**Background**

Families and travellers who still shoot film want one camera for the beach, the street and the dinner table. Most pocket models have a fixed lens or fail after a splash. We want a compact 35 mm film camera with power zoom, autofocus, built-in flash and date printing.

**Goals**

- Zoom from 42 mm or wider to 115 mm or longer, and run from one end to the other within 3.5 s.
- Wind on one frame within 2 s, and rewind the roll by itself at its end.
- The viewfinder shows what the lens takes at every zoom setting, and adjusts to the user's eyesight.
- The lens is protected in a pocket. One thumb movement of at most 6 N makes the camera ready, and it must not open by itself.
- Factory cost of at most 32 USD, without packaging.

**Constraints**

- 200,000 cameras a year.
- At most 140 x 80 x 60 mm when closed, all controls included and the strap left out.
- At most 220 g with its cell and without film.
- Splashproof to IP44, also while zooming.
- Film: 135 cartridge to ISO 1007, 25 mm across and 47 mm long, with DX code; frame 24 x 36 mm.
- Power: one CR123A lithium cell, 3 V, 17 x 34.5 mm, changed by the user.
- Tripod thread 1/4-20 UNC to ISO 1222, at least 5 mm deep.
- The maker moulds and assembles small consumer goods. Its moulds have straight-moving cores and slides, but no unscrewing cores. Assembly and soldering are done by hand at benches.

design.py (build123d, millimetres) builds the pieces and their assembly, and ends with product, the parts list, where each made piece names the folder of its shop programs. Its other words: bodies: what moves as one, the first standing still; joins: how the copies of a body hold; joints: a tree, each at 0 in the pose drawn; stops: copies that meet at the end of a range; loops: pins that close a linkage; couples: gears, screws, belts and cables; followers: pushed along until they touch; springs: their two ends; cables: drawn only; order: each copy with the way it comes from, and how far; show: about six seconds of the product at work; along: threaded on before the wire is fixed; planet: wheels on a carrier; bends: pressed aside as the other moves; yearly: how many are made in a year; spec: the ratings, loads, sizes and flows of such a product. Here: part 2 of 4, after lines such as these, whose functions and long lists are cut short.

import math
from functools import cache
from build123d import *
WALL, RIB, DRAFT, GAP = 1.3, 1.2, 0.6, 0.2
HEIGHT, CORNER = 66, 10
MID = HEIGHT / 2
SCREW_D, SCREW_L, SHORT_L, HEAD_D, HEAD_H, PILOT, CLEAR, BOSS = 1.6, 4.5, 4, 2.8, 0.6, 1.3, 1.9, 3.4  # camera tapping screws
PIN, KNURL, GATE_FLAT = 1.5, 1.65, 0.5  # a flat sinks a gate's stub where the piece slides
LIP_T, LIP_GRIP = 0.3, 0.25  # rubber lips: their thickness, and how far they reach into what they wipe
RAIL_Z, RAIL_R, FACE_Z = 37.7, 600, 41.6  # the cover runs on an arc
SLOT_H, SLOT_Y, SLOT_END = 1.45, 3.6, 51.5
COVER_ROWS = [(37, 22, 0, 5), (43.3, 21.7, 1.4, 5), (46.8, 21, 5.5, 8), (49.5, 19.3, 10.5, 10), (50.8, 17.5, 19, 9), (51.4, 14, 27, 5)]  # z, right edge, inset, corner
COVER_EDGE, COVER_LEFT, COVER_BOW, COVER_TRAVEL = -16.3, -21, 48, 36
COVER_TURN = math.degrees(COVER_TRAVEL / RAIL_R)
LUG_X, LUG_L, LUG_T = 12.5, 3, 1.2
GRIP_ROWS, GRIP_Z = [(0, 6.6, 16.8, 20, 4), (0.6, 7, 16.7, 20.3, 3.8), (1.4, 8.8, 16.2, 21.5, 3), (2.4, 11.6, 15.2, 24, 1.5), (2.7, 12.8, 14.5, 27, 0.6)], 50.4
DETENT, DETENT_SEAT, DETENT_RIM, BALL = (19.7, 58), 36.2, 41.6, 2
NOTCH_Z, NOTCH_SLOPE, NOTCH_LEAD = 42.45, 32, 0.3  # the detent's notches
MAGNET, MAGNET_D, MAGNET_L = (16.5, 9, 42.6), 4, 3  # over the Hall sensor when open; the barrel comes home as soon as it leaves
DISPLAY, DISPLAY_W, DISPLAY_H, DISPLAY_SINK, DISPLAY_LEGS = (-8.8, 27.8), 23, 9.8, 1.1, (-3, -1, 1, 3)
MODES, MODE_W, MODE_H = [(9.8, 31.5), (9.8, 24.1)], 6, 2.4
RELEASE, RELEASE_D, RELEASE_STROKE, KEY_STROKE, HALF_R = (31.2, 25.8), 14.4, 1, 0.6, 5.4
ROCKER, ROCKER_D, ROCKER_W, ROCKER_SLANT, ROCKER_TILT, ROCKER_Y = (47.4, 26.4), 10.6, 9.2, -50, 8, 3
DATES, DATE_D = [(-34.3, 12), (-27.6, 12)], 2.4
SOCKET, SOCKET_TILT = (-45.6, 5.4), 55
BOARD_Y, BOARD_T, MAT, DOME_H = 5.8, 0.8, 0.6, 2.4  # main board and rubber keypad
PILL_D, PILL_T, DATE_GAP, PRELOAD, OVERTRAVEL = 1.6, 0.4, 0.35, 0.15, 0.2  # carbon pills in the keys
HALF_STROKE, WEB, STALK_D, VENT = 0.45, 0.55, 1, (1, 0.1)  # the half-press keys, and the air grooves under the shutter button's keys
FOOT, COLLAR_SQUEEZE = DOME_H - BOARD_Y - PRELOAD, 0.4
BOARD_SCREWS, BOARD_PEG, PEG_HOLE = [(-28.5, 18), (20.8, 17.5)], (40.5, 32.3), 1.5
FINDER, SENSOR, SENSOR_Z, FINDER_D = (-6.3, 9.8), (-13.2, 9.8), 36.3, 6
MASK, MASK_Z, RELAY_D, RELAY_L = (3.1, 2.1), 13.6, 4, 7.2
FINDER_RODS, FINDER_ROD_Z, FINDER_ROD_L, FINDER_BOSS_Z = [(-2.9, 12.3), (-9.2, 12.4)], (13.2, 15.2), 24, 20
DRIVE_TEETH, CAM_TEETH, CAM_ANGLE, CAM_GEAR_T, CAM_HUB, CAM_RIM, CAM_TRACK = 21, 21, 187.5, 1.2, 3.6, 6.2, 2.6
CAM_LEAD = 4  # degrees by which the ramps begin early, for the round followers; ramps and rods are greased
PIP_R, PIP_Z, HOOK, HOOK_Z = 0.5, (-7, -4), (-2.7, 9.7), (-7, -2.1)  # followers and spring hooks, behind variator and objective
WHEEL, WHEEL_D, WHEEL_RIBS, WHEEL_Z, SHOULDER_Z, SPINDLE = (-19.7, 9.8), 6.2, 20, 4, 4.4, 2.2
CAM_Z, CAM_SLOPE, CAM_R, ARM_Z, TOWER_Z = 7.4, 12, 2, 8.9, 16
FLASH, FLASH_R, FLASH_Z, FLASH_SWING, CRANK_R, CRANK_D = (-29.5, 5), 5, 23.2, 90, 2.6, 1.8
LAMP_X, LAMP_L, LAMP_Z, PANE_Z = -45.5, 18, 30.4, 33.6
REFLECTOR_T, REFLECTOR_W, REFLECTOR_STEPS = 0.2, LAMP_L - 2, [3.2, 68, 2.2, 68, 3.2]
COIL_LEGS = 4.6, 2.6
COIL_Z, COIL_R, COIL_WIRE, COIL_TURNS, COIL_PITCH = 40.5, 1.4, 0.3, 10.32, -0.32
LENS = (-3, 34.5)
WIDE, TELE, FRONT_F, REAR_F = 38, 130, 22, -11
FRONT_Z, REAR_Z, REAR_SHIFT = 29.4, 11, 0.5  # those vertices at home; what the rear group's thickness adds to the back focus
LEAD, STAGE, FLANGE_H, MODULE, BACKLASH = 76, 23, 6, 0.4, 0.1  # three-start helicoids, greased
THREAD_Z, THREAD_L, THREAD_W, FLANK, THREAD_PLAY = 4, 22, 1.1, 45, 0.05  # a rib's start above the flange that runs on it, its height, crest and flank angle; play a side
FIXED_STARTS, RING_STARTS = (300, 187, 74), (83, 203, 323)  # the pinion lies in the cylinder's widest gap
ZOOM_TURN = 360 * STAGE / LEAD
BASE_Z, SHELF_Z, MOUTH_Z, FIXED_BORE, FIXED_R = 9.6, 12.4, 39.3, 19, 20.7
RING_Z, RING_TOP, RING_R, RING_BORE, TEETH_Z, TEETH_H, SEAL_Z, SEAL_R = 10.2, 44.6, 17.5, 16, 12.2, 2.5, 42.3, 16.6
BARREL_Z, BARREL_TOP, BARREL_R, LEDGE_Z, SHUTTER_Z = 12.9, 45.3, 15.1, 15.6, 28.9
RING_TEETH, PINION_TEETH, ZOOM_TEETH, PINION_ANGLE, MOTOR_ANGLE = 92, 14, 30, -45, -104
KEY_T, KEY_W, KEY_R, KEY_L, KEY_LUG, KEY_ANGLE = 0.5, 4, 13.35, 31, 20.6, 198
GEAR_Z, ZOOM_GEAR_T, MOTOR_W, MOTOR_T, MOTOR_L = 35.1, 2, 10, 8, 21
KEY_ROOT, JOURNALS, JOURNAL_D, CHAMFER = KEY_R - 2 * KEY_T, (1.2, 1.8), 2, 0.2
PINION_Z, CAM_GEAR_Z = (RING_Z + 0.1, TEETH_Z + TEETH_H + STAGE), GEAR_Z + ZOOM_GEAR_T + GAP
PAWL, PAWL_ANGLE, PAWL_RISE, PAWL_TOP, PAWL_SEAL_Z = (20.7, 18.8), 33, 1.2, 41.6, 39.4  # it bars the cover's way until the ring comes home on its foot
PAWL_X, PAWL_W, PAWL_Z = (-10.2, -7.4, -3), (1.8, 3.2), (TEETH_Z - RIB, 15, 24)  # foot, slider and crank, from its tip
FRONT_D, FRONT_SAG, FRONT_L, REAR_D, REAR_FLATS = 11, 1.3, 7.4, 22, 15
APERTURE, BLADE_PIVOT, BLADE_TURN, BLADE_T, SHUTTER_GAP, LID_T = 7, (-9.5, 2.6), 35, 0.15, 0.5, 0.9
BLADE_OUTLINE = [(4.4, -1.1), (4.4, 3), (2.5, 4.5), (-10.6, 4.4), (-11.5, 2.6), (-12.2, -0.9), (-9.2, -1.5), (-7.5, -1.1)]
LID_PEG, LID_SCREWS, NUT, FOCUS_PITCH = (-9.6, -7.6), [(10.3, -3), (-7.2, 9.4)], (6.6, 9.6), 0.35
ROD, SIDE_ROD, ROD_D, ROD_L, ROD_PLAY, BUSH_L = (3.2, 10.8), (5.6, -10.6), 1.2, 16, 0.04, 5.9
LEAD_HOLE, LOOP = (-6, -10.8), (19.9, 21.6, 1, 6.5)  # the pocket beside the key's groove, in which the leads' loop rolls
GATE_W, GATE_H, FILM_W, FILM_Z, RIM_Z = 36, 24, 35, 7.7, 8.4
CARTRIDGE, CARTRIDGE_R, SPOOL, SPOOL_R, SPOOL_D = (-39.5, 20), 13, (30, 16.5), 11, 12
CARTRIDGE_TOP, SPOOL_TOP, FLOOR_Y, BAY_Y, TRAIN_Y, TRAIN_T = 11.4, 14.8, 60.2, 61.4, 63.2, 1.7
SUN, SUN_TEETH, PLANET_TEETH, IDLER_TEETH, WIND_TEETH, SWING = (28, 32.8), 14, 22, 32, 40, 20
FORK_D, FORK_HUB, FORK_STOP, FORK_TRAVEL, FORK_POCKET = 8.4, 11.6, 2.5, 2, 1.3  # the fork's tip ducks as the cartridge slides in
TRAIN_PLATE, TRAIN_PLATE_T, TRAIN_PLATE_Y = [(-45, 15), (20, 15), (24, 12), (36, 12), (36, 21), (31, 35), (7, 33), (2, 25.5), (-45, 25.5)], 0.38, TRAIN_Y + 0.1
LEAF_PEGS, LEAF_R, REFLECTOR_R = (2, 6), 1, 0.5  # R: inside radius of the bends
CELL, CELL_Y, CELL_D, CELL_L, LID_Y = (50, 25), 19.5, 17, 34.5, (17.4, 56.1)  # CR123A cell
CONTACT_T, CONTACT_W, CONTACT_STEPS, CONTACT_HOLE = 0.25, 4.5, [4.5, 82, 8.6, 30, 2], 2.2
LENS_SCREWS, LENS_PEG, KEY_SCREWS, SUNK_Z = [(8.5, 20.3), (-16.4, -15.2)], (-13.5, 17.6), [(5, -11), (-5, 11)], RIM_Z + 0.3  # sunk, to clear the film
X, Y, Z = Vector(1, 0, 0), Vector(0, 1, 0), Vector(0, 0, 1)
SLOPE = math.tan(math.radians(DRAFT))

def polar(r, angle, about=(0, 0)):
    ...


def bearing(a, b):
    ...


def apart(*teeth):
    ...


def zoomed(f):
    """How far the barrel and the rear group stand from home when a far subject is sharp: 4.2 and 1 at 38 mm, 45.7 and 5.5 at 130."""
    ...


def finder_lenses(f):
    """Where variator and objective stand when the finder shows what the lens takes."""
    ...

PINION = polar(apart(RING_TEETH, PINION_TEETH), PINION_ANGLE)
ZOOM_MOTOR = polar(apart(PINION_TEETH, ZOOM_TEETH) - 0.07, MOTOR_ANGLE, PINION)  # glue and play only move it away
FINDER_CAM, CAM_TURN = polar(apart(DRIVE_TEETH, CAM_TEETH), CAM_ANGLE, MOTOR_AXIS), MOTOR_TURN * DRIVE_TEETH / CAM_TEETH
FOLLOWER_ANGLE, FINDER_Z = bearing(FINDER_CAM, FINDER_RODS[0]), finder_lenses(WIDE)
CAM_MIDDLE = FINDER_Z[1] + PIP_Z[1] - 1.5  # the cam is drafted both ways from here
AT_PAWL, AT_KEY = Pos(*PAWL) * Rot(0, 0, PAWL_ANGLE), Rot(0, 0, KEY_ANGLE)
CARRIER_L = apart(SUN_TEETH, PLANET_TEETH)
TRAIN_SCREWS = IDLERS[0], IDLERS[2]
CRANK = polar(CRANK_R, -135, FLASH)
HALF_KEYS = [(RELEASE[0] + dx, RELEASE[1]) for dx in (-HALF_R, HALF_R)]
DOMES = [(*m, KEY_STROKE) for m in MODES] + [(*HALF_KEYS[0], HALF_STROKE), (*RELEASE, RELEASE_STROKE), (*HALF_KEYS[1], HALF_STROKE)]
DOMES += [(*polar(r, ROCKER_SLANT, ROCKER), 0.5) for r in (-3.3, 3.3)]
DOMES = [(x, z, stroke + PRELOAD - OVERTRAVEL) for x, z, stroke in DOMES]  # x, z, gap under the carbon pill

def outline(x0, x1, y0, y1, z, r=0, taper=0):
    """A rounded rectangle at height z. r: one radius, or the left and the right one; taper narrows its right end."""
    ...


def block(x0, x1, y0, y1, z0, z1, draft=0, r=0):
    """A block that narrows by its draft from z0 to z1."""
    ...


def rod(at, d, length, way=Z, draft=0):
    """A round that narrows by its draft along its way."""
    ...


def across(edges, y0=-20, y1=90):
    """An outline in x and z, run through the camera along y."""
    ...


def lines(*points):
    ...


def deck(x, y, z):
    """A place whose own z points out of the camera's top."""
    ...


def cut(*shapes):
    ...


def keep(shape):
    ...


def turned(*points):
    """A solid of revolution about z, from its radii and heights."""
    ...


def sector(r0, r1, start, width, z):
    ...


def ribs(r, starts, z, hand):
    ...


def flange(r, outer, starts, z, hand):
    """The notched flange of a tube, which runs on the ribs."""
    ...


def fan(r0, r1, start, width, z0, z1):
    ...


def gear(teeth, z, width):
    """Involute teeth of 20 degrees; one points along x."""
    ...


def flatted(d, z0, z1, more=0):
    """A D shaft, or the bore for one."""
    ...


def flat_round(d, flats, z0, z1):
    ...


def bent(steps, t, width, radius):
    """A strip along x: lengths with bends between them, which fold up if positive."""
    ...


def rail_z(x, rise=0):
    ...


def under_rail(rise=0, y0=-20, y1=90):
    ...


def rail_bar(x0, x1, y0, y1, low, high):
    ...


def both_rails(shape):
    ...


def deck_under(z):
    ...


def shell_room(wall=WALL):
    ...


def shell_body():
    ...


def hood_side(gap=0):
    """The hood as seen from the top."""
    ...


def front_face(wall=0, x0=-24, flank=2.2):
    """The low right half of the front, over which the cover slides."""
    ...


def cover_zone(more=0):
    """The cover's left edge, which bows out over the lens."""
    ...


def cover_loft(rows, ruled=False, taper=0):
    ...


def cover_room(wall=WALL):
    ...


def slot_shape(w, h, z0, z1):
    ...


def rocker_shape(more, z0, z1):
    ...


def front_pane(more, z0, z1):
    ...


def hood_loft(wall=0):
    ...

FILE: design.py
def make_cover():
    x, y = DETENT
    with BuildPart() as cover:
        add([cover_loft(COVER_ROWS[:2], True), cover_loft(COVER_ROWS[1:4]), cover_loft(COVER_ROWS[3:])])
        with BuildPart(mode=Mode.PRIVATE) as inner:
            add(block(-30, 30, y - 0.8, y + 0.8, 50, 41, DRAFT))  # the detent's track
            add(block(-30, COVER_EDGE + 5, LENS[1] + PAWL[1] - 0.8, LENS[1] + PAWL[1] + 0.8, 50, 41, DRAFT))  # meets the pawl
            add(rod((*MAGNET[:2], 50), MAGNET_D + 2.2, 50 - MAGNET[2], -Z, DRAFT))
        cut(cover_room().cut(inner.part))
        keep(cover_zone())
        cut(under_rail(0.15), front_face(-0.3, -30, 1))
        for turn, tip in ((0, x + NOTCH_LEAD), (-COVER_TURN, x - NOTCH_LEAD)):  # the ball bears on one flank and holds the cover open, or shut on the folded flash
            flanks = [polar(3, angle, (tip, NOTCH_Z)) for angle in (180 + NOTCH_SLOPE, -NOTCH_SLOPE)]
            cut(across([(tip, NOTCH_Z), *flanks], y - 1.4, y + 1.4).rotate(Axis((0, 0, RAIL_Z - RAIL_R), Y), turn))
        lug = rail_z(LUG_X, 0.15 + LUG_T)
        add(both_rails(block(LUG_X, LUG_X + LUG_L, 0.8, SLOT_Y - 0.1, lug - LUG_T, lug)))
        add(both_rails(rail_bar(-LUG_X - LUG_L, -LUG_X, 0.8, SLOT_Y - 0.1, 0.15, 0.15 + LUG_T)))
        tip = CRANK[0] + CRANK_D / 2  # this finger folds the flash; its tip is bevelled to find the slot
        add(rail_bar(tip, -LUG_X - 1, 1.65, FLASH[1] - 1.75, 0.15, 0.15 + LUG_T).cut(block(-2, 4, -2, 0, 30, 45).moved(Pos(tip, 2.25) * Rot(0, 0, -20))))
        cut(rod(MAGNET, MAGNET_D + 0.1, MAGNET_L), block(*GRIP_ROWS[0][1:3], GRIP_ROWS[0][3], HEIGHT - GRIP_ROWS[0][3], GRIP_Z, 53, r=GRIP_ROWS[0][4]))
    return cover.part


def make_cover_grip():
    with BuildPart() as grip:
        add(Solid.make_loft([outline(x0 + 0.1, x1 - 0.1, y + 0.1 - MID, MID - y - 0.1, z, r - 0.1) for z, x0, x1, y, r in GRIP_ROWS]))
    return grip.part


def make_front_window():
    with BuildPart() as window:
        add(front_pane(0, 0, 1))
    return window.part


def hood_relief(more=0):
    """Clears the lens unit."""
    return block(-50, 15.2, BOARD_Y + 3, 40, BASE_Z - 0.3 - more, 30)


def make_hood():
    with BuildPart() as hood:
        add(hood_loft())
        cut(hood_loft(RIB).cut(rod((*FINDER, 0), FINDER_D + 2.4, 4.2)))
        keep(hood_side())
        cut(hood_relief(), rod((*WHEEL, 3), SPINDLE + 0.2, 3))
        cut(rod((*FINDER, RIB), FINDER_D + GAP, 3), turned((0, -0.1), (3, -0.1), (2.1, 0.8), (2.1, 2), (0, 2)).moved(Pos(*FINDER)))
    return hood.part


def make_dioptre_wheel():
    with BuildPart() as wheel:
        add(rod((0, 0, WHEEL_Z), WHEEL_D, 3.5, -Z, DRAFT))
        with PolarLocations(WHEEL_D / 2, WHEEL_RIBS, 180 / WHEEL_RIBS):
            add(rod((0, 0, 0), 0.55, SHOULDER_Z + 0.5, draft=DRAFT), mode=Mode.SUBTRACT)
        add([rod((0, 0, WHEEL_Z), 3.8, SHOULDER_Z - WHEEL_Z), rod((0, 0, SHOULDER_Z), SPINDLE, RIB + LIP_T)])
        add(rod((0, 0, SHOULDER_Z), SPINDLE, TOWER_Z + RIB - SHOULDER_Z, draft=DRAFT) & block(-3, 3, -3, 0.7, SHOULDER_Z, 20, DRAFT))
    return wheel.part

def make_dioptre_cam():
    with BuildPart() as cam:
        add(rod((0, 0, SHOULDER_Z + RIB + LIP_T), 5.4, 3))
        cut(block(-5, 5, -5, 5, 0, 5).moved(Pos(0, 0, CAM_Z) * Rot(CAM_SLOPE, 0, 0)), rod((0, 0, 0), SPINDLE + 0.04, 12) & block(-3, 3, -3, 0.73, 0, 12))
    return cam.part


def make_eyepiece_frame():
    x = WHEEL[0] - FINDER[0]
    with BuildPart() as frame:
        add(rod((0, 0, ARM_Z), FINDER_D + 0.1, ARM_Z - 2.3, -Z, DRAFT))
        add(block(x - 2.2, FINDER_D / 2 + 0.1, -FINDER_D / 2 - 0.1, FINDER_D / 2 + 0.1, ARM_Z, ARM_Z + RIB, r=3))
        with Locations((x + CAM_R, 0, CAM_Z + 0.62)):
            Sphere(0.6)
        add(rod((x + CAM_R, 0, CAM_Z + 0.62), 1.2, 1.2))
        cut(rod((x, 0, ARM_Z), SPINDLE + 0.15, 2), rod((0, 0, 1), 3.4, 10, draft=-DRAFT), rod((0, 0, 1), 4.1, 2.9))
    return frame.part


def cam_wall(r, rear=0, front=0):
    """The finder cam's wall: the variator rides on its rear edge and the objective on its front one. It dwells until the lens has come out to wide angle."""
    turn = lambda f: CAM_TURN * zoomed(f)[0] / (2 * STAGE) - CAM_LEAD * (f == WIDE)
    slope = lambda f, k: (finder_lenses(f + 1)[k] - finder_lenses(f - 1)[k]) / math.radians(turn(f + 1) - turn(f - 1)) / CAM_TRACK if f > WIDE else 0
    edge = lambda f, k: finder_lenses(f)[k] + PIP_Z[k] + (1, -1)[k] * PIP_R * math.hypot(1, slope(f, k)) + (rear, front)[k]
    sections = [Wire.make_polygon([(*polar(x, -turn(f)), edge(f, k)) for x, k in ((1, 0), (r, 0), (r, 1), (1, 1))]) for f in [*range(WIDE, TELE - 2, 6), TELE + 2]]
    return Solid.make_loft(sections).fuse(fan(1, r, -turn(WIDE), turn(WIDE) + 5, edge(WIDE, 0), edge(WIDE, 1)))


def cam_end(more=0):
    return rod((0, 0, 0), CAM_HUB - 0.2 + more, CAM_GEAR_T) & block(-3, 1.3 + more / 2, -3, 3, 0, CAM_GEAR_T)


def make_finder_cam():
    with BuildPart() as cam:
        add(cam_wall(CAM_RIM))
        keep(rod((0, 0, CAM_MIDDLE), CAM_RIM, 10, draft=DRAFT).fuse(rod((0, 0, CAM_MIDDLE), CAM_RIM, 10, -Z, DRAFT)))
        add([rod((0, 0, CAM_MIDDLE), CAM_HUB + 0.1, CAM_GEAR_Z - CAM_MIDDLE, draft=DRAFT), rod((0, 0, CAM_MIDDLE), CAM_HUB + 0.1, CAM_MIDDLE - FINDER_BOSS_Z, -Z, DRAFT), Pos(0, 0, CAM_GEAR_Z) * cam_end()])
        Hole(ROD_D / 2 + 0.03, 50)
    return cam.part


def make_finder_gear():
    with BuildPart() as wheel:
        add(gear(CAM_TEETH, 0, CAM_GEAR_T))
        cut(cam_end(-0.02).rotate(Axis.Z, FOLLOWER_ANGLE - CAM_PHASE))  # the flat drives and times the cam
    return wheel.part


def bar(a, b, width, z0, z1):
    return block(0, math.dist(a, b), -width / 2, width / 2, z0, z1).moved(Pos(*a) * Rot(0, 0, bearing(a, b)))


def finder_frame(k, r, plate, arm, bush):
    """What is moulded on a finder lens: a bush and a fork for the rods, a follower and the spring's lug. plate, bush: their z from the lens; k: 0 for the variator, 1 for the objective."""
    guide, (x, y), pip, side = *FINDER_RODS, polar(CAM_TRACK, FOLLOWER_ANGLE, FINDER_CAM), 2 * k - 1
    with BuildPart() as frame:
        add([rod((*FINDER, plate[0]), 2 * r, plate[1] - plate[0]), bar(FINDER, arm, 1.4, *plate), block(x - 0.9, FINDER[0] - 0.6, y - 1.6, y + 1.6, *plate)])
        add([rod((*arm, bush[0]), (2, 1.4)[k], plate[1] - bush[0]), bar(arm, guide, 1.4, *bush), rod((*guide, bush[0]), 2.95, bush[1] - bush[0])])
        add([bar(guide, polar(CAM_TRACK - PIP_R, FOLLOWER_ANGLE, FINDER_CAM), 1.2, *sorted((PIP_Z[k], PIP_Z[k] + side))), Solid.make_sphere(PIP_R - 0.002).moved(Pos(*pip, PIP_Z[k]))])
        add(bar(guide, polar(0.8, -90, HOOK), 1, *sorted((HOOK_Z[k], HOOK_Z[k] + side))))
        cut(rod((*guide, bush[0]), ROD_D + 0.06, 12), block(x - 2, x + 0.8, y - ROD_D / 2 - 0.03, y + ROD_D / 2 + 0.03, *plate))
    return frame.part


def make_finder_variator():
    with BuildPart() as lens:
        add(finder_frame(0, 2.1, (-0.7, 0.2), (FINDER[0], 12.6), (-8, -4.4)))
        add(make_lens(3, 0.9, 0.33, 0.33).moved(Pos(*FINDER, -0.7)))
    return lens.part


def make_finder_objective():
    with BuildPart() as lens:
        add(finder_frame(1, 2.5, (-0.6, 1), (-4.2, 12), (-4.5, -1.1)))
        cut(*[make_lens(3.8, 0.1, 0.4, 0.4).moved(Pos(*FINDER, z)) for z in (-0.7, 1)])  # both faces are hollow
    return lens.part


def make_spindle_seal():
    return make_round(5.4, LIP_T, SPINDLE - LIP_GRIP)


def make_display_frame():
    w, h = DISPLAY_W / 2 - 0.05, DISPLAY_H / 2 - 0.05
    with BuildPart() as frame:
        add(block(-w, w, -h, h, -DISPLAY_SINK, 0, r=1.15))
        cut(block(1 - w, w - 1, 1 - h, h - 1, -2, 1, r=0.4))
    return frame.part


def make_display_window():
    with BuildPart() as window:
        with BuildSketch(Plane.XY.offset(-DISPLAY_SINK)):
            RectangleRounded(DISPLAY_W - 2.15, DISPLAY_H - 2.15, 0.4)
        extrude(amount=DISPLAY_SINK - 0.1)
    return window.part


def make_shutter_button():
    r, under = RELEASE_D / 2, -deck_under(RELEASE[1] + RELEASE_D / 2 + 0.8)
    with BuildPart() as button:
        add(turned((0, 0.9), (r - 1.1, 0.9), (r, 0), (r, under), (r + 0.8, under), (r + 0.8, FOOT), (HALF_R - 0.8, FOOT), (HALF_R - 0.9, -0.5), (0, -0.5)))  # its rim presses the outer domes
        add(rod((0, 0, 0), 2, -FOOT, -Z, DRAFT))
    return button.part


def make_mode_button():
    under = -deck_under(MODES[0][1] + 2)
    with BuildPart() as button:
        add(slot_shape(MODE_W, MODE_H, under, 0.6))
        fillet(button.edges().group_by(Axis.Z)[-1], 0.6)
        add(slot_shape(MODE_W + 1.4, MODE_H + 1.4, FOOT, under))
    return button.part


def make_zoom_rocker():
    with BuildPart() as rocker:
        add(rod((0, 0, -ROCKER_Y), ROCKER_D, 6, draft=DRAFT) & block(-9, 9, -ROCKER_W / 2, ROCKER_W / 2, -ROCKER_Y, 4, DRAFT))
        with Locations((0, 0, -9.8)):
            Sphere(12, rotation=(90, 0, 90), mode=Mode.INTERSECT)
        with Locations((-5, 0, 7.9), (5, 0, 7.9)):
            Sphere(7.4, rotation=(90, 0, 0), mode=Mode.SUBTRACT)  # dishes for the finger
        add(rocker_shape(0, FOOT, -ROCKER_Y))
        add(rod((0, -ROCKER_W / 2 - 1.3, -ROCKER_Y), 1.4, ROCKER_W + 2.6, Y))
        cut(*[block(-2.4, 2.4, y - 1.3, y + 1.3, -4, -0.6, DRAFT, 0.8) for y in (-2, 2)])
    return rocker.part


def pills(places):
    return [rod(at, PILL_D, PILL_T) for at in places]


def dome(gap, d, top):
    """A rubber key on its web, and the hollow under it."""
    return turned((0, 0), (2.7, 0), (2.7, MAT), (d / 2, gap + 1.1), (d / 2, top), (0, top)), turned((0, -1), (2.1, -1), (2.1, 0.3), (1.1, gap + 0.5), (1.1, gap), (0, gap))


def soft_key(gap):
    """A half-press key on a flat web, and the hollow under it. Its slim stalk gives way once the pill is down."""
    under = gap + 0.1
    key = turned((0, 0), (2.7, 0), (2.7, MAT), (2.3, under + WEB), (STALK_D / 2, under + WEB), (STALK_D / 2, DOME_H), (0, DOME_H))
    return key, turned((0, -1), (2.1, -1), (2.1, under), (1.1, under), (1.1, gap), (0, gap))


def make_keypad():
    # A collar round each button presses under the deck, so that water gets no further
    collars = lambda more, z: [rod((*RELEASE, z), RELEASE_D + 2.2 + more, 5), rod((*ROCKER, z), ROCKER_W + 3.2 + more, 5), *[Pos(*at) * slot_shape(MODE_W + 2 + more, MODE_H + 2 + more, z, 6) for at in MODES]]
    with BuildPart() as pad:
        add(collars(2 * MAT, 0))
        cut(*collars(0, -0.1))
        keep(deck(0, BOARD_Y, 0).inverse() * Pos(0, -COLLAR_SQUEEZE) * shell_room())
        add(block(4.8, 54.5, 16.7, 34.8, 0, MAT, r=1.5))
        for x, z, gap in DOMES:
            key, hollow = soft_key(gap) if (x, z) in HALF_KEYS else dome(gap, 2.6, DOME_H)
            add(key.moved(Pos(x, z)))
            cut(hollow.moved(Pos(x, z)))
        cut(*[block(-VENT[0] / 2, VENT[0] / 2, 0, 10, -1, VENT[1]).moved(Pos(*at)) for at in HALF_KEYS + [RELEASE]])
        seats = [block(-1.4, 1.4, side * (ROCKER_W / 2 + 0.2), side * (ROCKER_W / 2 + 1.7), 0, BOARD_Y - ROCKER_Y) for side in (-1, 1)]  # for the rocker's trunnions
        add([Pos(*ROCKER) * Rot(0, 0, ROCKER_SLANT) * seat.cut(rod((0, -9, BOARD_Y - ROCKER_Y + 0.05), 1.45, 18, Y)) for seat in seats])
        cut(rod((*BOARD_SCREWS[1], -1), HEAD_D + 1, 3), *pills(DOMES))
    return pad.part


def make_date_keys():
    with BuildPart() as keys:
        add(block(DATES[0][0] - 2.4, DATES[1][0] + 2, DATES[0][1] - 1.7, DATES[0][1] + 2.4, 0, MAT, r=0.8))
        for x, z in DATES:
            add(rod((x, z, 0), DATE_D, 3.8))
            cut(turned((0, -1), (1.3, -1), (1.3, 0.1), (0.9, DATE_GAP), (0, DATE_GAP)).moved(Pos(x, z)), *pills([(x, z, DATE_GAP)]))
        fillet(keys.edges().group_by(Axis.Z)[-1], 0.5)
    return keys.part


def make_socket_plug():
    # Seals the socket from inside
    with BuildPart() as plug:
        add(rod((0, 0, 0), 5.5, 5, -Z))
        cut(block(-5, 5, -5, 5, 0, -5).moved(Pos(0, 0, -2) * Rot(SOCKET_TILT - 90, 0, 0)))
    return plug.part


def lamp_slot():
    """For the lamp's leads."""
    return block(LAMP_X + LAMP_L / 2 - 1.5, FLASH[0] - 2.4, FLASH[1] + 0.9, FLASH[1] + 2.5, 0, FLASH_Z + 2.8)


def make_lamp_potting():
    # Closes the lamp's chamber round its leads
    with BuildPart() as potting:
        add(lamp_slot() & block(-70, FLASH[0] - 3.7, 0, 20, FLASH_Z, 40))
    return potting.part


def make_flash_head():
    (x, y), half = FLASH, LAMP_L / 2
    with BuildPart() as head:
        add(shell_body() & block(-70, x, 0, y + FLASH_R, FLASH_Z, 40))
        add(rod((x, y, FLASH_Z), 2 * FLASH_R, 16))
        keep(under_rail(-0.3))
        cut(block(LAMP_X - half - 0.9, LAMP_X + half + 0.9, y - 3.8, y + 3.8, 39, PANE_Z, r=1.6), block(LAMP_X - half - 0.3, LAMP_X + half + 0.3, y - 3.3, y + 3.3, PANE_Z + 1, FLASH_Z + WALL, DRAFT, 1.2))
        add(block(LAMP_X - half - 1, LAMP_X + half + 1, y - 0.7, y + 0.7, FLASH_Z + 0.5, LAMP_Z - 1.4, DRAFT))  # bears the reflector
        cut(rod((x, y, FLASH_Z - 1), 7.4, 11.6, draft=DRAFT).cut(rod((x, y, 40), 4, 20, -Z, DRAFT)), rod((x, y, FLASH_Z - 1), PIN + 0.45, 17, draft=DRAFT))
        cut(lamp_slot())
        add(rod((*CRANK, 36), CRANK_D, 2.4))
    return head.part


def make_flash_window():
    with BuildPart() as window:
        with BuildSketch():
            RectangleRounded(LAMP_L + 1.7, 7.5, 1.6)
        extrude(amount=1)
    return window.part


def make_reflector():
    with BuildPart() as reflector:
        trough = bent(REFLECTOR_STEPS, REFLECTOR_T, REFLECTOR_W, REFLECTOR_R).rotate(Axis.Y, REFLECTOR_STEPS[1])
        box = trough.bounding_box()
        add(trough.moved(Pos(-box.center().X, 0, -box.min.Z)))
    return reflector.part


def make_flash_spring():
    r, height, end = COIL_WIRE / 2, COIL_TURNS * COIL_PITCH, -360 * COIL_TURNS
    with BuildPart() as spring:
        add(turned((COIL_R - r, r), (COIL_R + r, r), (COIL_R + r, height - r), (COIL_R - r, height - r)))
        add([rod((COIL_R, 0, 0), COIL_WIRE - 0.01, COIL_LEGS[0], Y), rod((*polar(COIL_R, end), height), COIL_WIRE - 0.01, COIL_LEGS[1], (*polar(1, end - 90), 0))])
    return spring.part


def under_thread(starts, z, hand):
    """What lies behind a helicoid's ribs: the rear core forms it."""
    ramps = []
    for start, following in zip(starts, starts[1:] + starts[:1]):
        ramp = Solid.extrude_linear_with_rotation(sector(4, 26, start, hand * 140, z), (0, 0, z), (0, 0, THREAD_L), hand * 360 * THREAD_L / LEAD)
        ramps.append(ramp & fan(3, 27, start - hand * 4.4, hand * (hand * (following - start) % 360), z, 60))
    return block(-30, 30, -30, 30, 0, z).fuse(*ramps)


def helicoid_bore(r, behind, z0, z1):
    """A bore that opens toward each end from its ribs: the front core reaches back to z0, the rear one up to z1."""
    return [rod((0, 0, z1), 2 * r, 40, -Z, -0.75) & behind, rod((0, 0, z0), 2 * r, 40, draft=-0.75).cut(behind)]


def behind_fixed_ribs():
    return under_thread(FIXED_STARTS, RING_Z + THREAD_Z, -1)


def behind_ring_ribs():
    return under_thread(RING_STARTS, BARREL_Z + THREAD_Z, 1).cut(*[fan(3, 27, start - 11.3, 7.1, RING_Z + RIB / 2, 60) for start in RING_STARTS])


def rear_pockets(more=0):
    """For the frame's corners, the pinion, the key with the leads' loop, the pawl and the eyepiece's spring."""
    grown = lambda x0, x1, y0, y1, top, draft=0: block(x0 - more, x1 + more, y0 - more, y1 + more, BASE_Z, top + more, draft)
    top, (foot, slider, end) = BASE_Z + KEY_T + STAGE, PAWL_X
    return [grown(-GATE_W / 2, GATE_W / 2, -GATE_H / 2, GATE_H / 2, 18.5, 12), rod((*PINION, BASE_Z), 7.3 + 2 * more, PINION_Z[1] + GAP + more - BASE_Z, draft=DRAFT),
            AT_KEY * grown(17, LOOP[0] + 0.5, -1.55, 1.55, top), AT_KEY * grown(LOOP[0] - 0.1, KEY_LUG + 0.5, -2, 2, top, DRAFT), AT_KEY * grown(*LOOP, top, DRAFT),
            AT_PAWL * grown(foot, end, -PAWL_W[0] / 2 - 0.1, PAWL_W[0] / 2 + 0.1, TEETH_Z + PAWL_RISE), AT_PAWL * grown(slider - 0.12, 0, -PAWL_W[1] / 2 - 0.12, PAWL_W[1] / 2 + 0.12, PAWL_Z[1] + PAWL_RISE + GAP, DRAFT),
            rod((WHEEL[0] - LENS[0], WHEEL[1] - LENS[1], BASE_Z), 3.95 + 2 * more, TOWER_Z + more - BASE_Z, draft=DRAFT)]

def make_fixed_cylinder():
    local = lambda at: (at[0] - LENS[0], at[1] - LENS[1])
    drafted = lambda x0, x1, y0, y1, top: [block(x0, x1, y0, y1, SHELF_Z, z, DRAFT) for z in (BASE_Z, top)]
    (fx, fy), (wx, wy), (sx, sy), (mx, my), motor_z, board = local(FINDER), local(WHEEL), local(SENSOR), ZOOM_MOTOR, GEAR_Z - 0.5 - MOTOR_L, BOARD_Y + BOARD_T + 0.02 - LENS[1]
    rods = [(local(at), z) for at, z in zip(FINDER_RODS + [FINDER_CAM], (*FINDER_ROD_Z, MASK_Z))]
    with BuildPart() as cylinder:
        for at, d, top in [((0, 0), 2 * FIXED_R, MOUTH_Z), (PINION, 9.6, MOUTH_Z), (polar(19.2, KEY_ANGLE), 7.3, MOUTH_Z)] + [(at, BOSS + 1, 15) for at in LENS_SCREWS + [LENS_PEG]]:
            add([rod((*at, SHELF_Z), d, SHELF_Z - BASE_Z, -Z, 1), rod((*at, SHELF_Z), d, top - SHELF_Z, draft=0.95)])
        add(drafted(-GATE_W / 2 - WALL, GATE_W / 2 + WALL, -GATE_H / 2 - WALL, GATE_H / 2 + WALL, 19.7))  # this box covers the whole gate
        add([AT_KEY * wall for wall in drafted(17, LOOP[1] + 1.1, 0, LOOP[3] + 1.1, BASE_Z + KEY_T + STAGE + RIB)])
        add([AT_PAWL * cheeks for cheeks in drafted(-9, PAWL_X[2] + 1.1, -2.7, 2.7, PAWL_Z[1] + PAWL_RISE)])
        add(block(wx, mx, fy - 3, -15, SHELF_Z, motor_z))
        add([rod((fx, fy, SHELF_Z), FINDER_D, FINDER_BOSS_Z - SHELF_Z, draft=DRAFT), rod((wx, wy, SHELF_Z), 5.8, TOWER_Z + RIB - SHELF_Z, draft=DRAFT)])
        add([rod((*at, SHELF_Z), BOSS, FINDER_BOSS_Z - SHELF_Z, draft=DRAFT) for at, _ in rods])
        add(block(local(FINDER_CAM)[0], mx - MOTOR_W / 2, FINDER_CAM[1] - LENS[1] - 1.6, -18, SHELF_Z, FINDER_BOSS_Z, DRAFT))
        add([block(sx + dx - 0.7, sx + dx + 0.7, y, -15.5, SHELF_Z, SENSOR_Z, 0.5) for dx, y in ((1.9, board), (-1.9, sy + 1))])  # they bear the sensor, and one the main board
        add(block(mx - MOTOR_W / 2 - 1.4, mx + MOTOR_W / 2, board, -18, SHELF_Z, motor_z + 8, DRAFT))  # the motor's cradle
        cut(block(mx - MOTOR_W / 2 - 0.02, mx + MOTOR_W / 2 + 0.02, fy - 6, my + MOTOR_T / 2 + 0.02, motor_z, MOUTH_Z + 1, -DRAFT))
        cut(rod((mx, my, GEAR_Z - 0.5), apart(ZOOM_TEETH) * 2 + 1.1, 6, draft=-DRAFT), rod((*local(FINDER_CAM), CAM_GEAR_Z - GAP), apart(CAM_TEETH) * 2 + 1.1, 3, draft=-DRAFT))
        cut(*helicoid_bore(FIXED_BORE, behind_fixed_ribs(), RING_Z + THREAD_Z - 0.5, RING_Z + THREAD_Z + THREAD_L + 0.5), *rear_pockets())
        add(ribs(RING_R, FIXED_STARTS, RING_Z, -1))
        add(rod((*PINION, PINION_Z[1] + GAP), 6.6, MOUTH_Z - PINION_Z[1] - GAP) & rod((0, 0, BASE_Z), 2 * FIXED_BORE + 1, MOUTH_Z))  # the ring's teeth stop under this roof if the lens is forced past the key's stop
        cut(rod((*PINION, GEAR_Z), JOURNAL_D + 0.15, 5), AT_KEY * rod((LOOP[1] - 0.9, LOOP[3] - 1.1, 30), 1.1, 6), rod((wx, wy, TOWER_Z), SPINDLE + 0.1, 2))
        cut(rod((fx, fy, MASK_Z), RELAY_D + 0.05, 8), block(fx - 1.6, fx + 1.6, fy - 4, fy, MASK_Z + 1, 22), block(fx - MASK[0] / 2, fx + MASK[0] / 2, fy - MASK[1] / 2, fy + MASK[1] / 2, MASK_Z, 12, -10))
        cut(*[rod((*at, z), ROD_D + 0.02, 8) for at, z in rods], rod((*LENS_PEG, BASE_Z), 1.7, 2), *[rod((*at, BASE_Z), PILOT, SCREW_L - 0.3) for at in LENS_SCREWS])
    return cylinder.part


def past_pinion(more, top=30):
    """The part of the ring that passes the pinion, and so many degrees more at each end."""
    return fan(RING_R - 0.5, 60, PINION_ANGLE - more, ZOOM_TURN + 2 * more, 0, top)


def make_helicoid_ring():
    with BuildPart() as ring:
        add(flange(RING_R, FIXED_BORE - 0.12, FIXED_STARTS, RING_Z, -1).cut(past_pinion(9)))
        add(gear(RING_TEETH, TEETH_Z, TEETH_H).rotate(Axis.Z, PINION_ANGLE) & past_pinion(2.2) & flange(RING_R, FIXED_BORE, FIXED_STARTS, RING_Z, -1))
        add(rod((0, 0, RING_Z), 2 * RING_R, RING_TOP - RING_Z))
        cut(*helicoid_bore(RING_BORE, behind_ring_ribs(), RING_Z, BARREL_Z + THREAD_Z + THREAD_L + 0.5), rod((0, 0, SEAL_Z), 2 * SEAL_R, 3, draft=-1.5))
        add(ribs(BARREL_R, RING_STARTS, BARREL_Z, 1))
        add([fan(14.4, RING_BORE + 0.6, start - 10.9, 6.2, RING_Z, RING_Z + RIB) for start in RING_STARTS])  # the key plate and key ring run on these lugs
    return ring.part


def make_ring_cap():
    # It shuts the inner seal in, whose lip bends into its bevel, and is the barrel's front bearing
    r, z = BARREL_R + 0.06, SEAL_Z + LIP_T
    with BuildPart() as cap:
        add(turned((r, z + 1.2), (RING_BORE, z), (SEAL_R - 0.03, z), (SEAL_R - 0.03, RING_TOP), (RING_R - 0.05, RING_TOP), (RING_R - 0.05, RING_TOP + 0.7), (RING_R - 0.35, RING_TOP + 1), (r, RING_TOP + 1)))
    return cap.part


def make_pawl():
    (foot, slider, end), (narrow, wide), (z0, z1, z2) = PAWL_X, PAWL_W, PAWL_Z
    with BuildPart() as pawl:
        add([block(foot, end, -narrow / 2, narrow / 2, z0, TEETH_Z), block(slider, end, -wide / 2, wide / 2, z0, z1)])
        add([block(end - 1.8, end, -narrow / 2, narrow / 2, z1, z2 + 2), block(end - 1.8, 0, -narrow / 2, narrow / 2, z2, z2 + 2)])
        add([rod((0, 0, z2), SPINDLE, PAWL_TOP - PAWL_RISE - z2), rod((0, 0, PAWL_TOP - PAWL_RISE), SPINDLE, PAWL_RISE, draft=10)])  # the taper lets it sink while a thumb leans on the cover
        cut(rod(((slider + end) / 2, 0, z0), 1.7, z1 - z0 - 0.9))
    return pawl.part


def key_disc():
    with BuildSketch() as disc:
        Circle(RING_R - 0.1)
        Rectangle(KEY_LUG, 3, rotation=KEY_ANGLE, align=(Align.MIN, Align.CENTER))
        RectangleRounded(27, 18, 0.5, mode=Mode.SUBTRACT)  # passes the light to the frame's corners
        with Locations(LEAD_HOLE):
            Circle(0.75, mode=Mode.SUBTRACT)
        with Locations((0, KEY_ROOT + 4.5), (0, -KEY_ROOT - 4.5)):
            Rectangle(KEY_W + 1.8, 10, mode=Mode.SUBTRACT)
        with Locations(*KEY_SCREWS):
            Circle(CLEAR / 2, mode=Mode.SUBTRACT)
    return disc.sketch


def make_key_plate():
    with BuildPart() as plate:
        extrude(key_disc(), KEY_T)
        add([bent([1, 90, KEY_L], KEY_T, KEY_W, KEY_T).moved(Rot(0, 0, turn) * Pos(KEY_ROOT - 1, 0, 0)) for turn in (90, -90)])
    return plate.part


def leg_notches(z0, z1):
    return [block(-KEY_W / 2 - 0.05, KEY_W / 2 + 0.05, side * (KEY_R - 1.1), side * 16, z0, z1) for side in (-1, 1)]


def make_key_ring():
    z = BASE_Z + KEY_T
    with BuildPart() as ring:
        add(turned((0, z), (14.25, z), (14.25, RING_Z + RIB + 0.1), (BARREL_R, RING_Z + RIB + 0.1), (BARREL_R, BARREL_Z - GAP), (0, BARREL_Z - GAP)))
        add([rod((*at, z + 1), BOSS, 3) for at in KEY_SCREWS])
        cut(flat_round(26.8, REAR_FLATS + 2.7, z, 15), *leg_notches(z, 15), block(-1, 1, -1, 3, z, 15).moved(Pos(*LEAD_HOLE)), *[rod((*at, z), PILOT, 5) for at in KEY_SCREWS])
        cut(*[block(-15, 15, side * 4.2, side * 8.9, z, RING_Z + RIB + 0.1) for side in (-1, 1)])  # these pass the light to the frame's corners
    return ring.part


def make_inner_barrel():
    with BuildPart() as barrel:
        add(turned((13.85, BARREL_Z), (BARREL_R, BARREL_Z), (BARREL_R, BARREL_TOP), (14.15, BARREL_TOP), (14, SHUTTER_Z), (13.75, SHUTTER_Z), (13.58, LEDGE_Z), (0, LEDGE_Z), (0, LEDGE_Z - RIB), (13.85, LEDGE_Z - RIB)))
        add(flange(BARREL_R, RING_BORE - 0.1, RING_STARTS, BARREL_Z, 1))
        cut(flat_round(REAR_D + 2.8, REAR_FLATS + 2.8, 14, 17))
        cut(*[notch & rod((0, 0, 14), 27.16, 3) for notch in leg_notches(14, 17)], *[rod((*at, 14), ROD_D + 0.02, 3) for at in (ROD, SIDE_ROD)], rod((*LEAD_HOLE, 14), 2, 3))
    return barrel.part


def make_front_cap():
    r, z = FRONT_D / 2 - 0.5, FRONT_Z + FRONT_SAG + FRONT_L + 0.1 - BARREL_TOP  # its funnel reaches down to the glass, and shades it
    with BuildPart() as cap:
        add(turned((r, z), (r + 1.6, z), (12, 0), (13, 0), (13, -2), (13.8, -2), (14.1, -1.4), (14.1, 0), (BARREL_R, 0), (BARREL_R, 0.8), (BARREL_R - 0.4, RIB), (11.5, RIB), (r, z + 0.4)))
        cut(block(BARREL_R - GATE_FLAT, RING_R, -5, 5, 0, RIB))
    return cap.part


def drive_pin(turn=0):
    return polar(BLADE_PIVOT[1], 90 + BLADE_TURN / 2 - turn, (BLADE_PIVOT[0], -BLADE_PIVOT[1]))


def make_shutter_base():
    (px, py), seat = BLADE_PIVOT, FRONT_Z + FRONT_SAG - SHUTTER_Z
    with BuildPart() as base:
        add(rod((0, 0, 0), 27.9, RIB) & block(-15, 13.95 - GATE_FLAT, -15, 15, 0, RIB))
        add(rod((0, 0, RIB), FRONT_D + 2.6, seat + FRONT_L + 0.05 - RIB, draft=DRAFT))  # reaches the front cap, so that no light or water gets round the lens
        add([rod((*at, RIB), d + 1.7, 1).cut(rod((*at, RIB), d + 0.06, 1)) & rod((0, 0, 0), within, 3) for at, d, within in (((px, -py), 6, 27.9), (NUT, 4.5, 26))])  # these rims locate actuator and focus motor
        cut(block(px - 1.8, px + 1.8, -py, py, RIB, RIB + 1))  # for the actuator's arm
        add([rod((*at, RIB), BOSS, 2.4) for at in LID_SCREWS])
        cut(turned((0, -1), (APERTURE / 2, -1), (APERTURE / 2, 0.8), (FRONT_D / 2 - 0.3, seat - 0.14), (FRONT_D / 2 + 0.03, seat), (FRONT_D / 2 + 0.1, 12), (0, 12)))
        add([rod((*at, 0), 1.2, SHUTTER_GAP + LID_T, -Z) for at in ((px, py), (px, -py), LID_PEG)])
        add([rod((*at, 0), 2.8, SHUTTER_GAP, -Z) for at in LID_SCREWS + [LID_PEG]])
        with BuildSketch():
            SlotCenterPoint((px, drive_pin()[1]), drive_pin(), 1.5)
        extrude(amount=RIB, mode=Mode.SUBTRACT)
        cut(*leg_notches(-1, 3), *[rod((*at, -1), d, 5) for at, d in [(NUT, 2), (LEAD_HOLE, 2), (ROD, ROD_D + 0.02), (SIDE_ROD, ROD_D + 0.02)] + [(at, PILOT) for at in LID_SCREWS]])
    return base.part


def make_blade():
    with BuildPart() as blade:
        with BuildSketch():
            Polygon(*BLADE_OUTLINE, align=None)
            with Locations(BLADE_PIVOT):
                Circle(0.66, mode=Mode.SUBTRACT)
            with Locations(polar(BLADE_PIVOT[1] + 1.1, -90 - BLADE_TURN / 2, BLADE_PIVOT)):
                SlotCenterToCenter(2.6, 1.15, rotation=90 - BLADE_TURN / 2, mode=Mode.SUBTRACT)
        extrude(amount=BLADE_T)
    return blade.part


def make_blade_cover():
    with BuildPart() as lid:
        with BuildSketch():
            Circle(13.4)
            Rectangle(30, 2 * (KEY_R - 1.1), mode=Mode.INTERSECT)
            with Locations((LEAD_HOLE[0], LEAD_HOLE[1] + 1)):
                Rectangle(2, 4, align=(Align.CENTER, Align.MAX), mode=Mode.SUBTRACT)  # for the leads
            holes = [((0, 0), APERTURE + 0.4), (LID_PEG, 1.4)] + [(at, 2) for at in (NUT, ROD, SIDE_ROD)] + [(at, CLEAR) for at in LID_SCREWS]
            for at, d in holes + [((BLADE_PIVOT[0], side * BLADE_PIVOT[1]), 1.4) for side in (-1, 1)]:
                with Locations(at):
                    Circle(d / 2, mode=Mode.SUBTRACT)
        extrude(amount=LID_T)
    return lid.part


def make_rear_frame():
    x, y = SIDE_ROD
    with BuildPart() as frame:
        add([flat_round(REAR_D + 2.2, REAR_FLATS + 2.2, -3, 0), flat_round(REAR_D + 2.2, REAR_FLATS + 4.6, 0, RIB)])
        add([rod((*NUT, 0), BOSS, RIB + 2), rod((*ROD, 0), 3.6, RIB), rod((*ROD, RIB), 2.9, BUSH_L - RIB, draft=DRAFT)])
        add(block(x - 1.6, x + 1.6, y - 0.6, y + 2, 0, RIB))  # a fork on the far rod keeps it from swinging
        cut(flat_round(REAR_D + 0.1, REAR_FLATS + 0.1, -3, 0), flat_round(REAR_D - 1, REAR_FLATS - 1, 0, RIB), rod((*ROD, 0), ROD_D + ROD_PLAY, BUSH_L), rod((*NUT, 0), 1.6, BUSH_L))
        cut(block(x - (ROD_D + ROD_PLAY) / 2, x + (ROD_D + ROD_PLAY) / 2, y - 1, y + 0.8, 0, RIB))
    return frame.part


def make_barrel_seal():
    return make_round(2 * RING_R + 6, LIP_T, 2 * (RING_R - LIP_GRIP))


def make_inner_seal():
    return make_round(2 * SEAL_R - 0.05, LIP_T, 2 * (BARREL_R - LIP_GRIP))


def make_long_pinion():
    with BuildPart() as pinion:
        add(rod((0, 0, PINION_Z[0] - JOURNALS[0]), JOURNAL_D, PINION_Z[1] - PINION_Z[0] + sum(JOURNALS)))
        chamfer(pinion.edges().filter_by(GeomType.CIRCLE), CHAMFER)
        add(gear(PINION_TEETH, PINION_Z[0], PINION_Z[1] - PINION_Z[0]))
    return pinion.part


def make_zoom_gear():
    with BuildPart() as wheel:
        add(gear(ZOOM_TEETH, 0, ZOOM_GEAR_T))
        add(gear(DRIVE_TEETH, ZOOM_GEAR_T, CAM_GEAR_T + GAP))  # drives the finder's cam
        cut(flatted(2, 0, 4, -0.02))  # the flat drives it
    return wheel.part


def make_sun_gear():
    with BuildPart() as sun:
        add(gear(SUN_TEETH, 0, TRAIN_T))
        add(rod((0, 0, TRAIN_T), 4, 1.1))
        cut(flatted(2, 0, 3, -0.02))  # the flat drives it, and the gear plate keeps it on
    return sun.part


def make_carrier():
    with BuildPart() as carrier:
        with BuildSketch():
            Circle(2.75)
            with Locations((CARRIER_L / 2, 0)):
                SlotCenterToCenter(CARRIER_L, 3)
            Circle(1.95, mode=Mode.SUBTRACT)  # springs lightly on the sun's hub, which drags it round with 1 N mm or less
            Rectangle(4, 1.2, align=(Align.MAX, Align.CENTER), mode=Mode.SUBTRACT)
        extrude(amount=0.9)
        add(rod((CARRIER_L, 0, 0), 2.2, TRAIN_T + 0.1, -Z))
    return carrier.part


def plain_gear(teeth, bore):
    with BuildPart() as wheel:
        add(gear(teeth, 0, TRAIN_T))
        Hole(bore / 2)
    return wheel.part


def make_planet_gear():
    return plain_gear(PLANET_TEETH, 2.35)


def make_idler_gear():
    return plain_gear(IDLER_TEETH, BOSS + 0.15)


def make_spool():
    r, top = SPOOL_D / 2, TRAIN_Y - SPOOL_TOP - RIB - 0.5
    with BuildPart() as spool:
        add(gear(WIND_TEETH, 0, TRAIN_T))
        add(turned((0, TRAIN_T), (r + 0.8, TRAIN_T), (r + 0.8, 4.2), (r, 5), (r, top), (1.5, top), (1.5, top + 1.6), (0, top + 1.6)))
        cut(rod((0, 0, 0), SPOOL_D - 2.2, top - WALL, draft=DRAFT))
        with BuildSketch(Plane.XY.offset(TRAIN_Y - LENS[1] - 15)):
            Polygon((r - 0.5, -1.5), (r + 0.75, -0.15), (r + 0.75, 0.3), (r - 0.5, 0.05), align=None)  # hooks into a perforation
        extrude(amount=1.8)
    return spool.part


def make_rewind_fork():
    with BuildPart() as fork:
        add(gear(WIND_TEETH, 0, TRAIN_T))
        add(rod((0, 0, TRAIN_T), FORK_HUB, FORK_STOP + 0.6 - TRAIN_T))
        cut(rod((0, 0, 0), FORK_D + GAP, 4), block(-4.9, 4.9, -1.1, 1.1, 0, FORK_STOP))
    return fork.part


def make_fork_tip():
    r, ear = FORK_D / 2, FORK_STOP - FORK_TRAVEL + 0.1
    with BuildPart() as tip:
        add(turned((0, 0), (r, 0), (r, 1.3), (r - 2.1, 3.4), (0, 3.4)))
        add(block(-4.8, 4.8, -1, 1, 0, ear))
        cut(block(-5, 5, -1, 1, FORK_POCKET + 0.7, 4), rod((0, 0, 0), 3.5, FORK_POCKET))  # for the key in the cartridge's hub, and for the spring
        cut(block(-6, 6, -1.6, 1.6, 3.5, 2.9, 45), block(-3, 3, r - GATE_FLAT, r, 0, 3))  # the slot's bevel lets the hub's wall ride over it
    return tip.part


def make_gear_plate():
    with BuildPart() as plate:
        with BuildSketch():
            Polygon(*TRAIN_PLATE, align=None)
            with Locations(*TRAIN_SCREWS):
                Circle(CLEAR / 2, mode=Mode.SUBTRACT)
        extrude(amount=TRAIN_PLATE_T)
    return plate.part


def chamber(at, r, y0, y1, lean=1):
    """A round-topped room that opens to the back."""
    (x, z), flare = at, lean * at[1] * SLOPE
    a, b = (x - r, 0, z), (x + r, 0, z)
    return across([Edge.make_three_point_arc(a, (x, 0, z + r), b), *lines(b, (x + r + flare, 0, 0), (x - r - SLOPE * z, 0, 0), a)], y0, y1)


def wedge(y0, y1):
    """The room between two walls that lean together toward the front."""
    return block(-99, 99, y0, y1, RIM_Z - 1, 45, DRAFT)


def contact_places():
    reach = bent(CONTACT_STEPS, CONTACT_T, CONTACT_W, LEAF_R).bounding_box().max.X
    return [Pos(CELL[0], y, CELL[1] - CELL_D / 2) * Rot(0, 0, turn) * Pos(-reach, 0, 0) for y, turn in ((CELL_Y, 90), (CELL_Y + CELL_L, -90))]


def film_rooms(more=0):
    return [chamber(CARTRIDGE, CARTRIDGE_R + more, 0, 70) & wedge(CARTRIDGE_TOP + 1 - more, FLOOR_Y + 0.2 + more), chamber(SPOOL, SPOOL_R + more, 0, 70) & wedge(SPOOL_TOP + 1.1 - more, FLOOR_Y - 0.8 + more)]


def motor_pocket(more=0):
    w, t = MOTOR_W / 2 + 0.16 + more, MOTOR_T / 2 + 0.16 + more
    return block(-w, w, -t, t, 0, 13, DRAFT).moved(deck(SUN[0], BAY_Y, SUN[1]))

def floor_holes(more=0):
    """For the fork, the spool and the gear plate's screws."""
    return [rod((x, FLOOR_Y - 1.7, z), d + more, 9, Y) for (x, z), d in [(CARTRIDGE, FORK_HUB + GAP), (SPOOL, SPOOL_D + 1.8)] + [(at, PILOT) for at in TRAIN_SCREWS]]
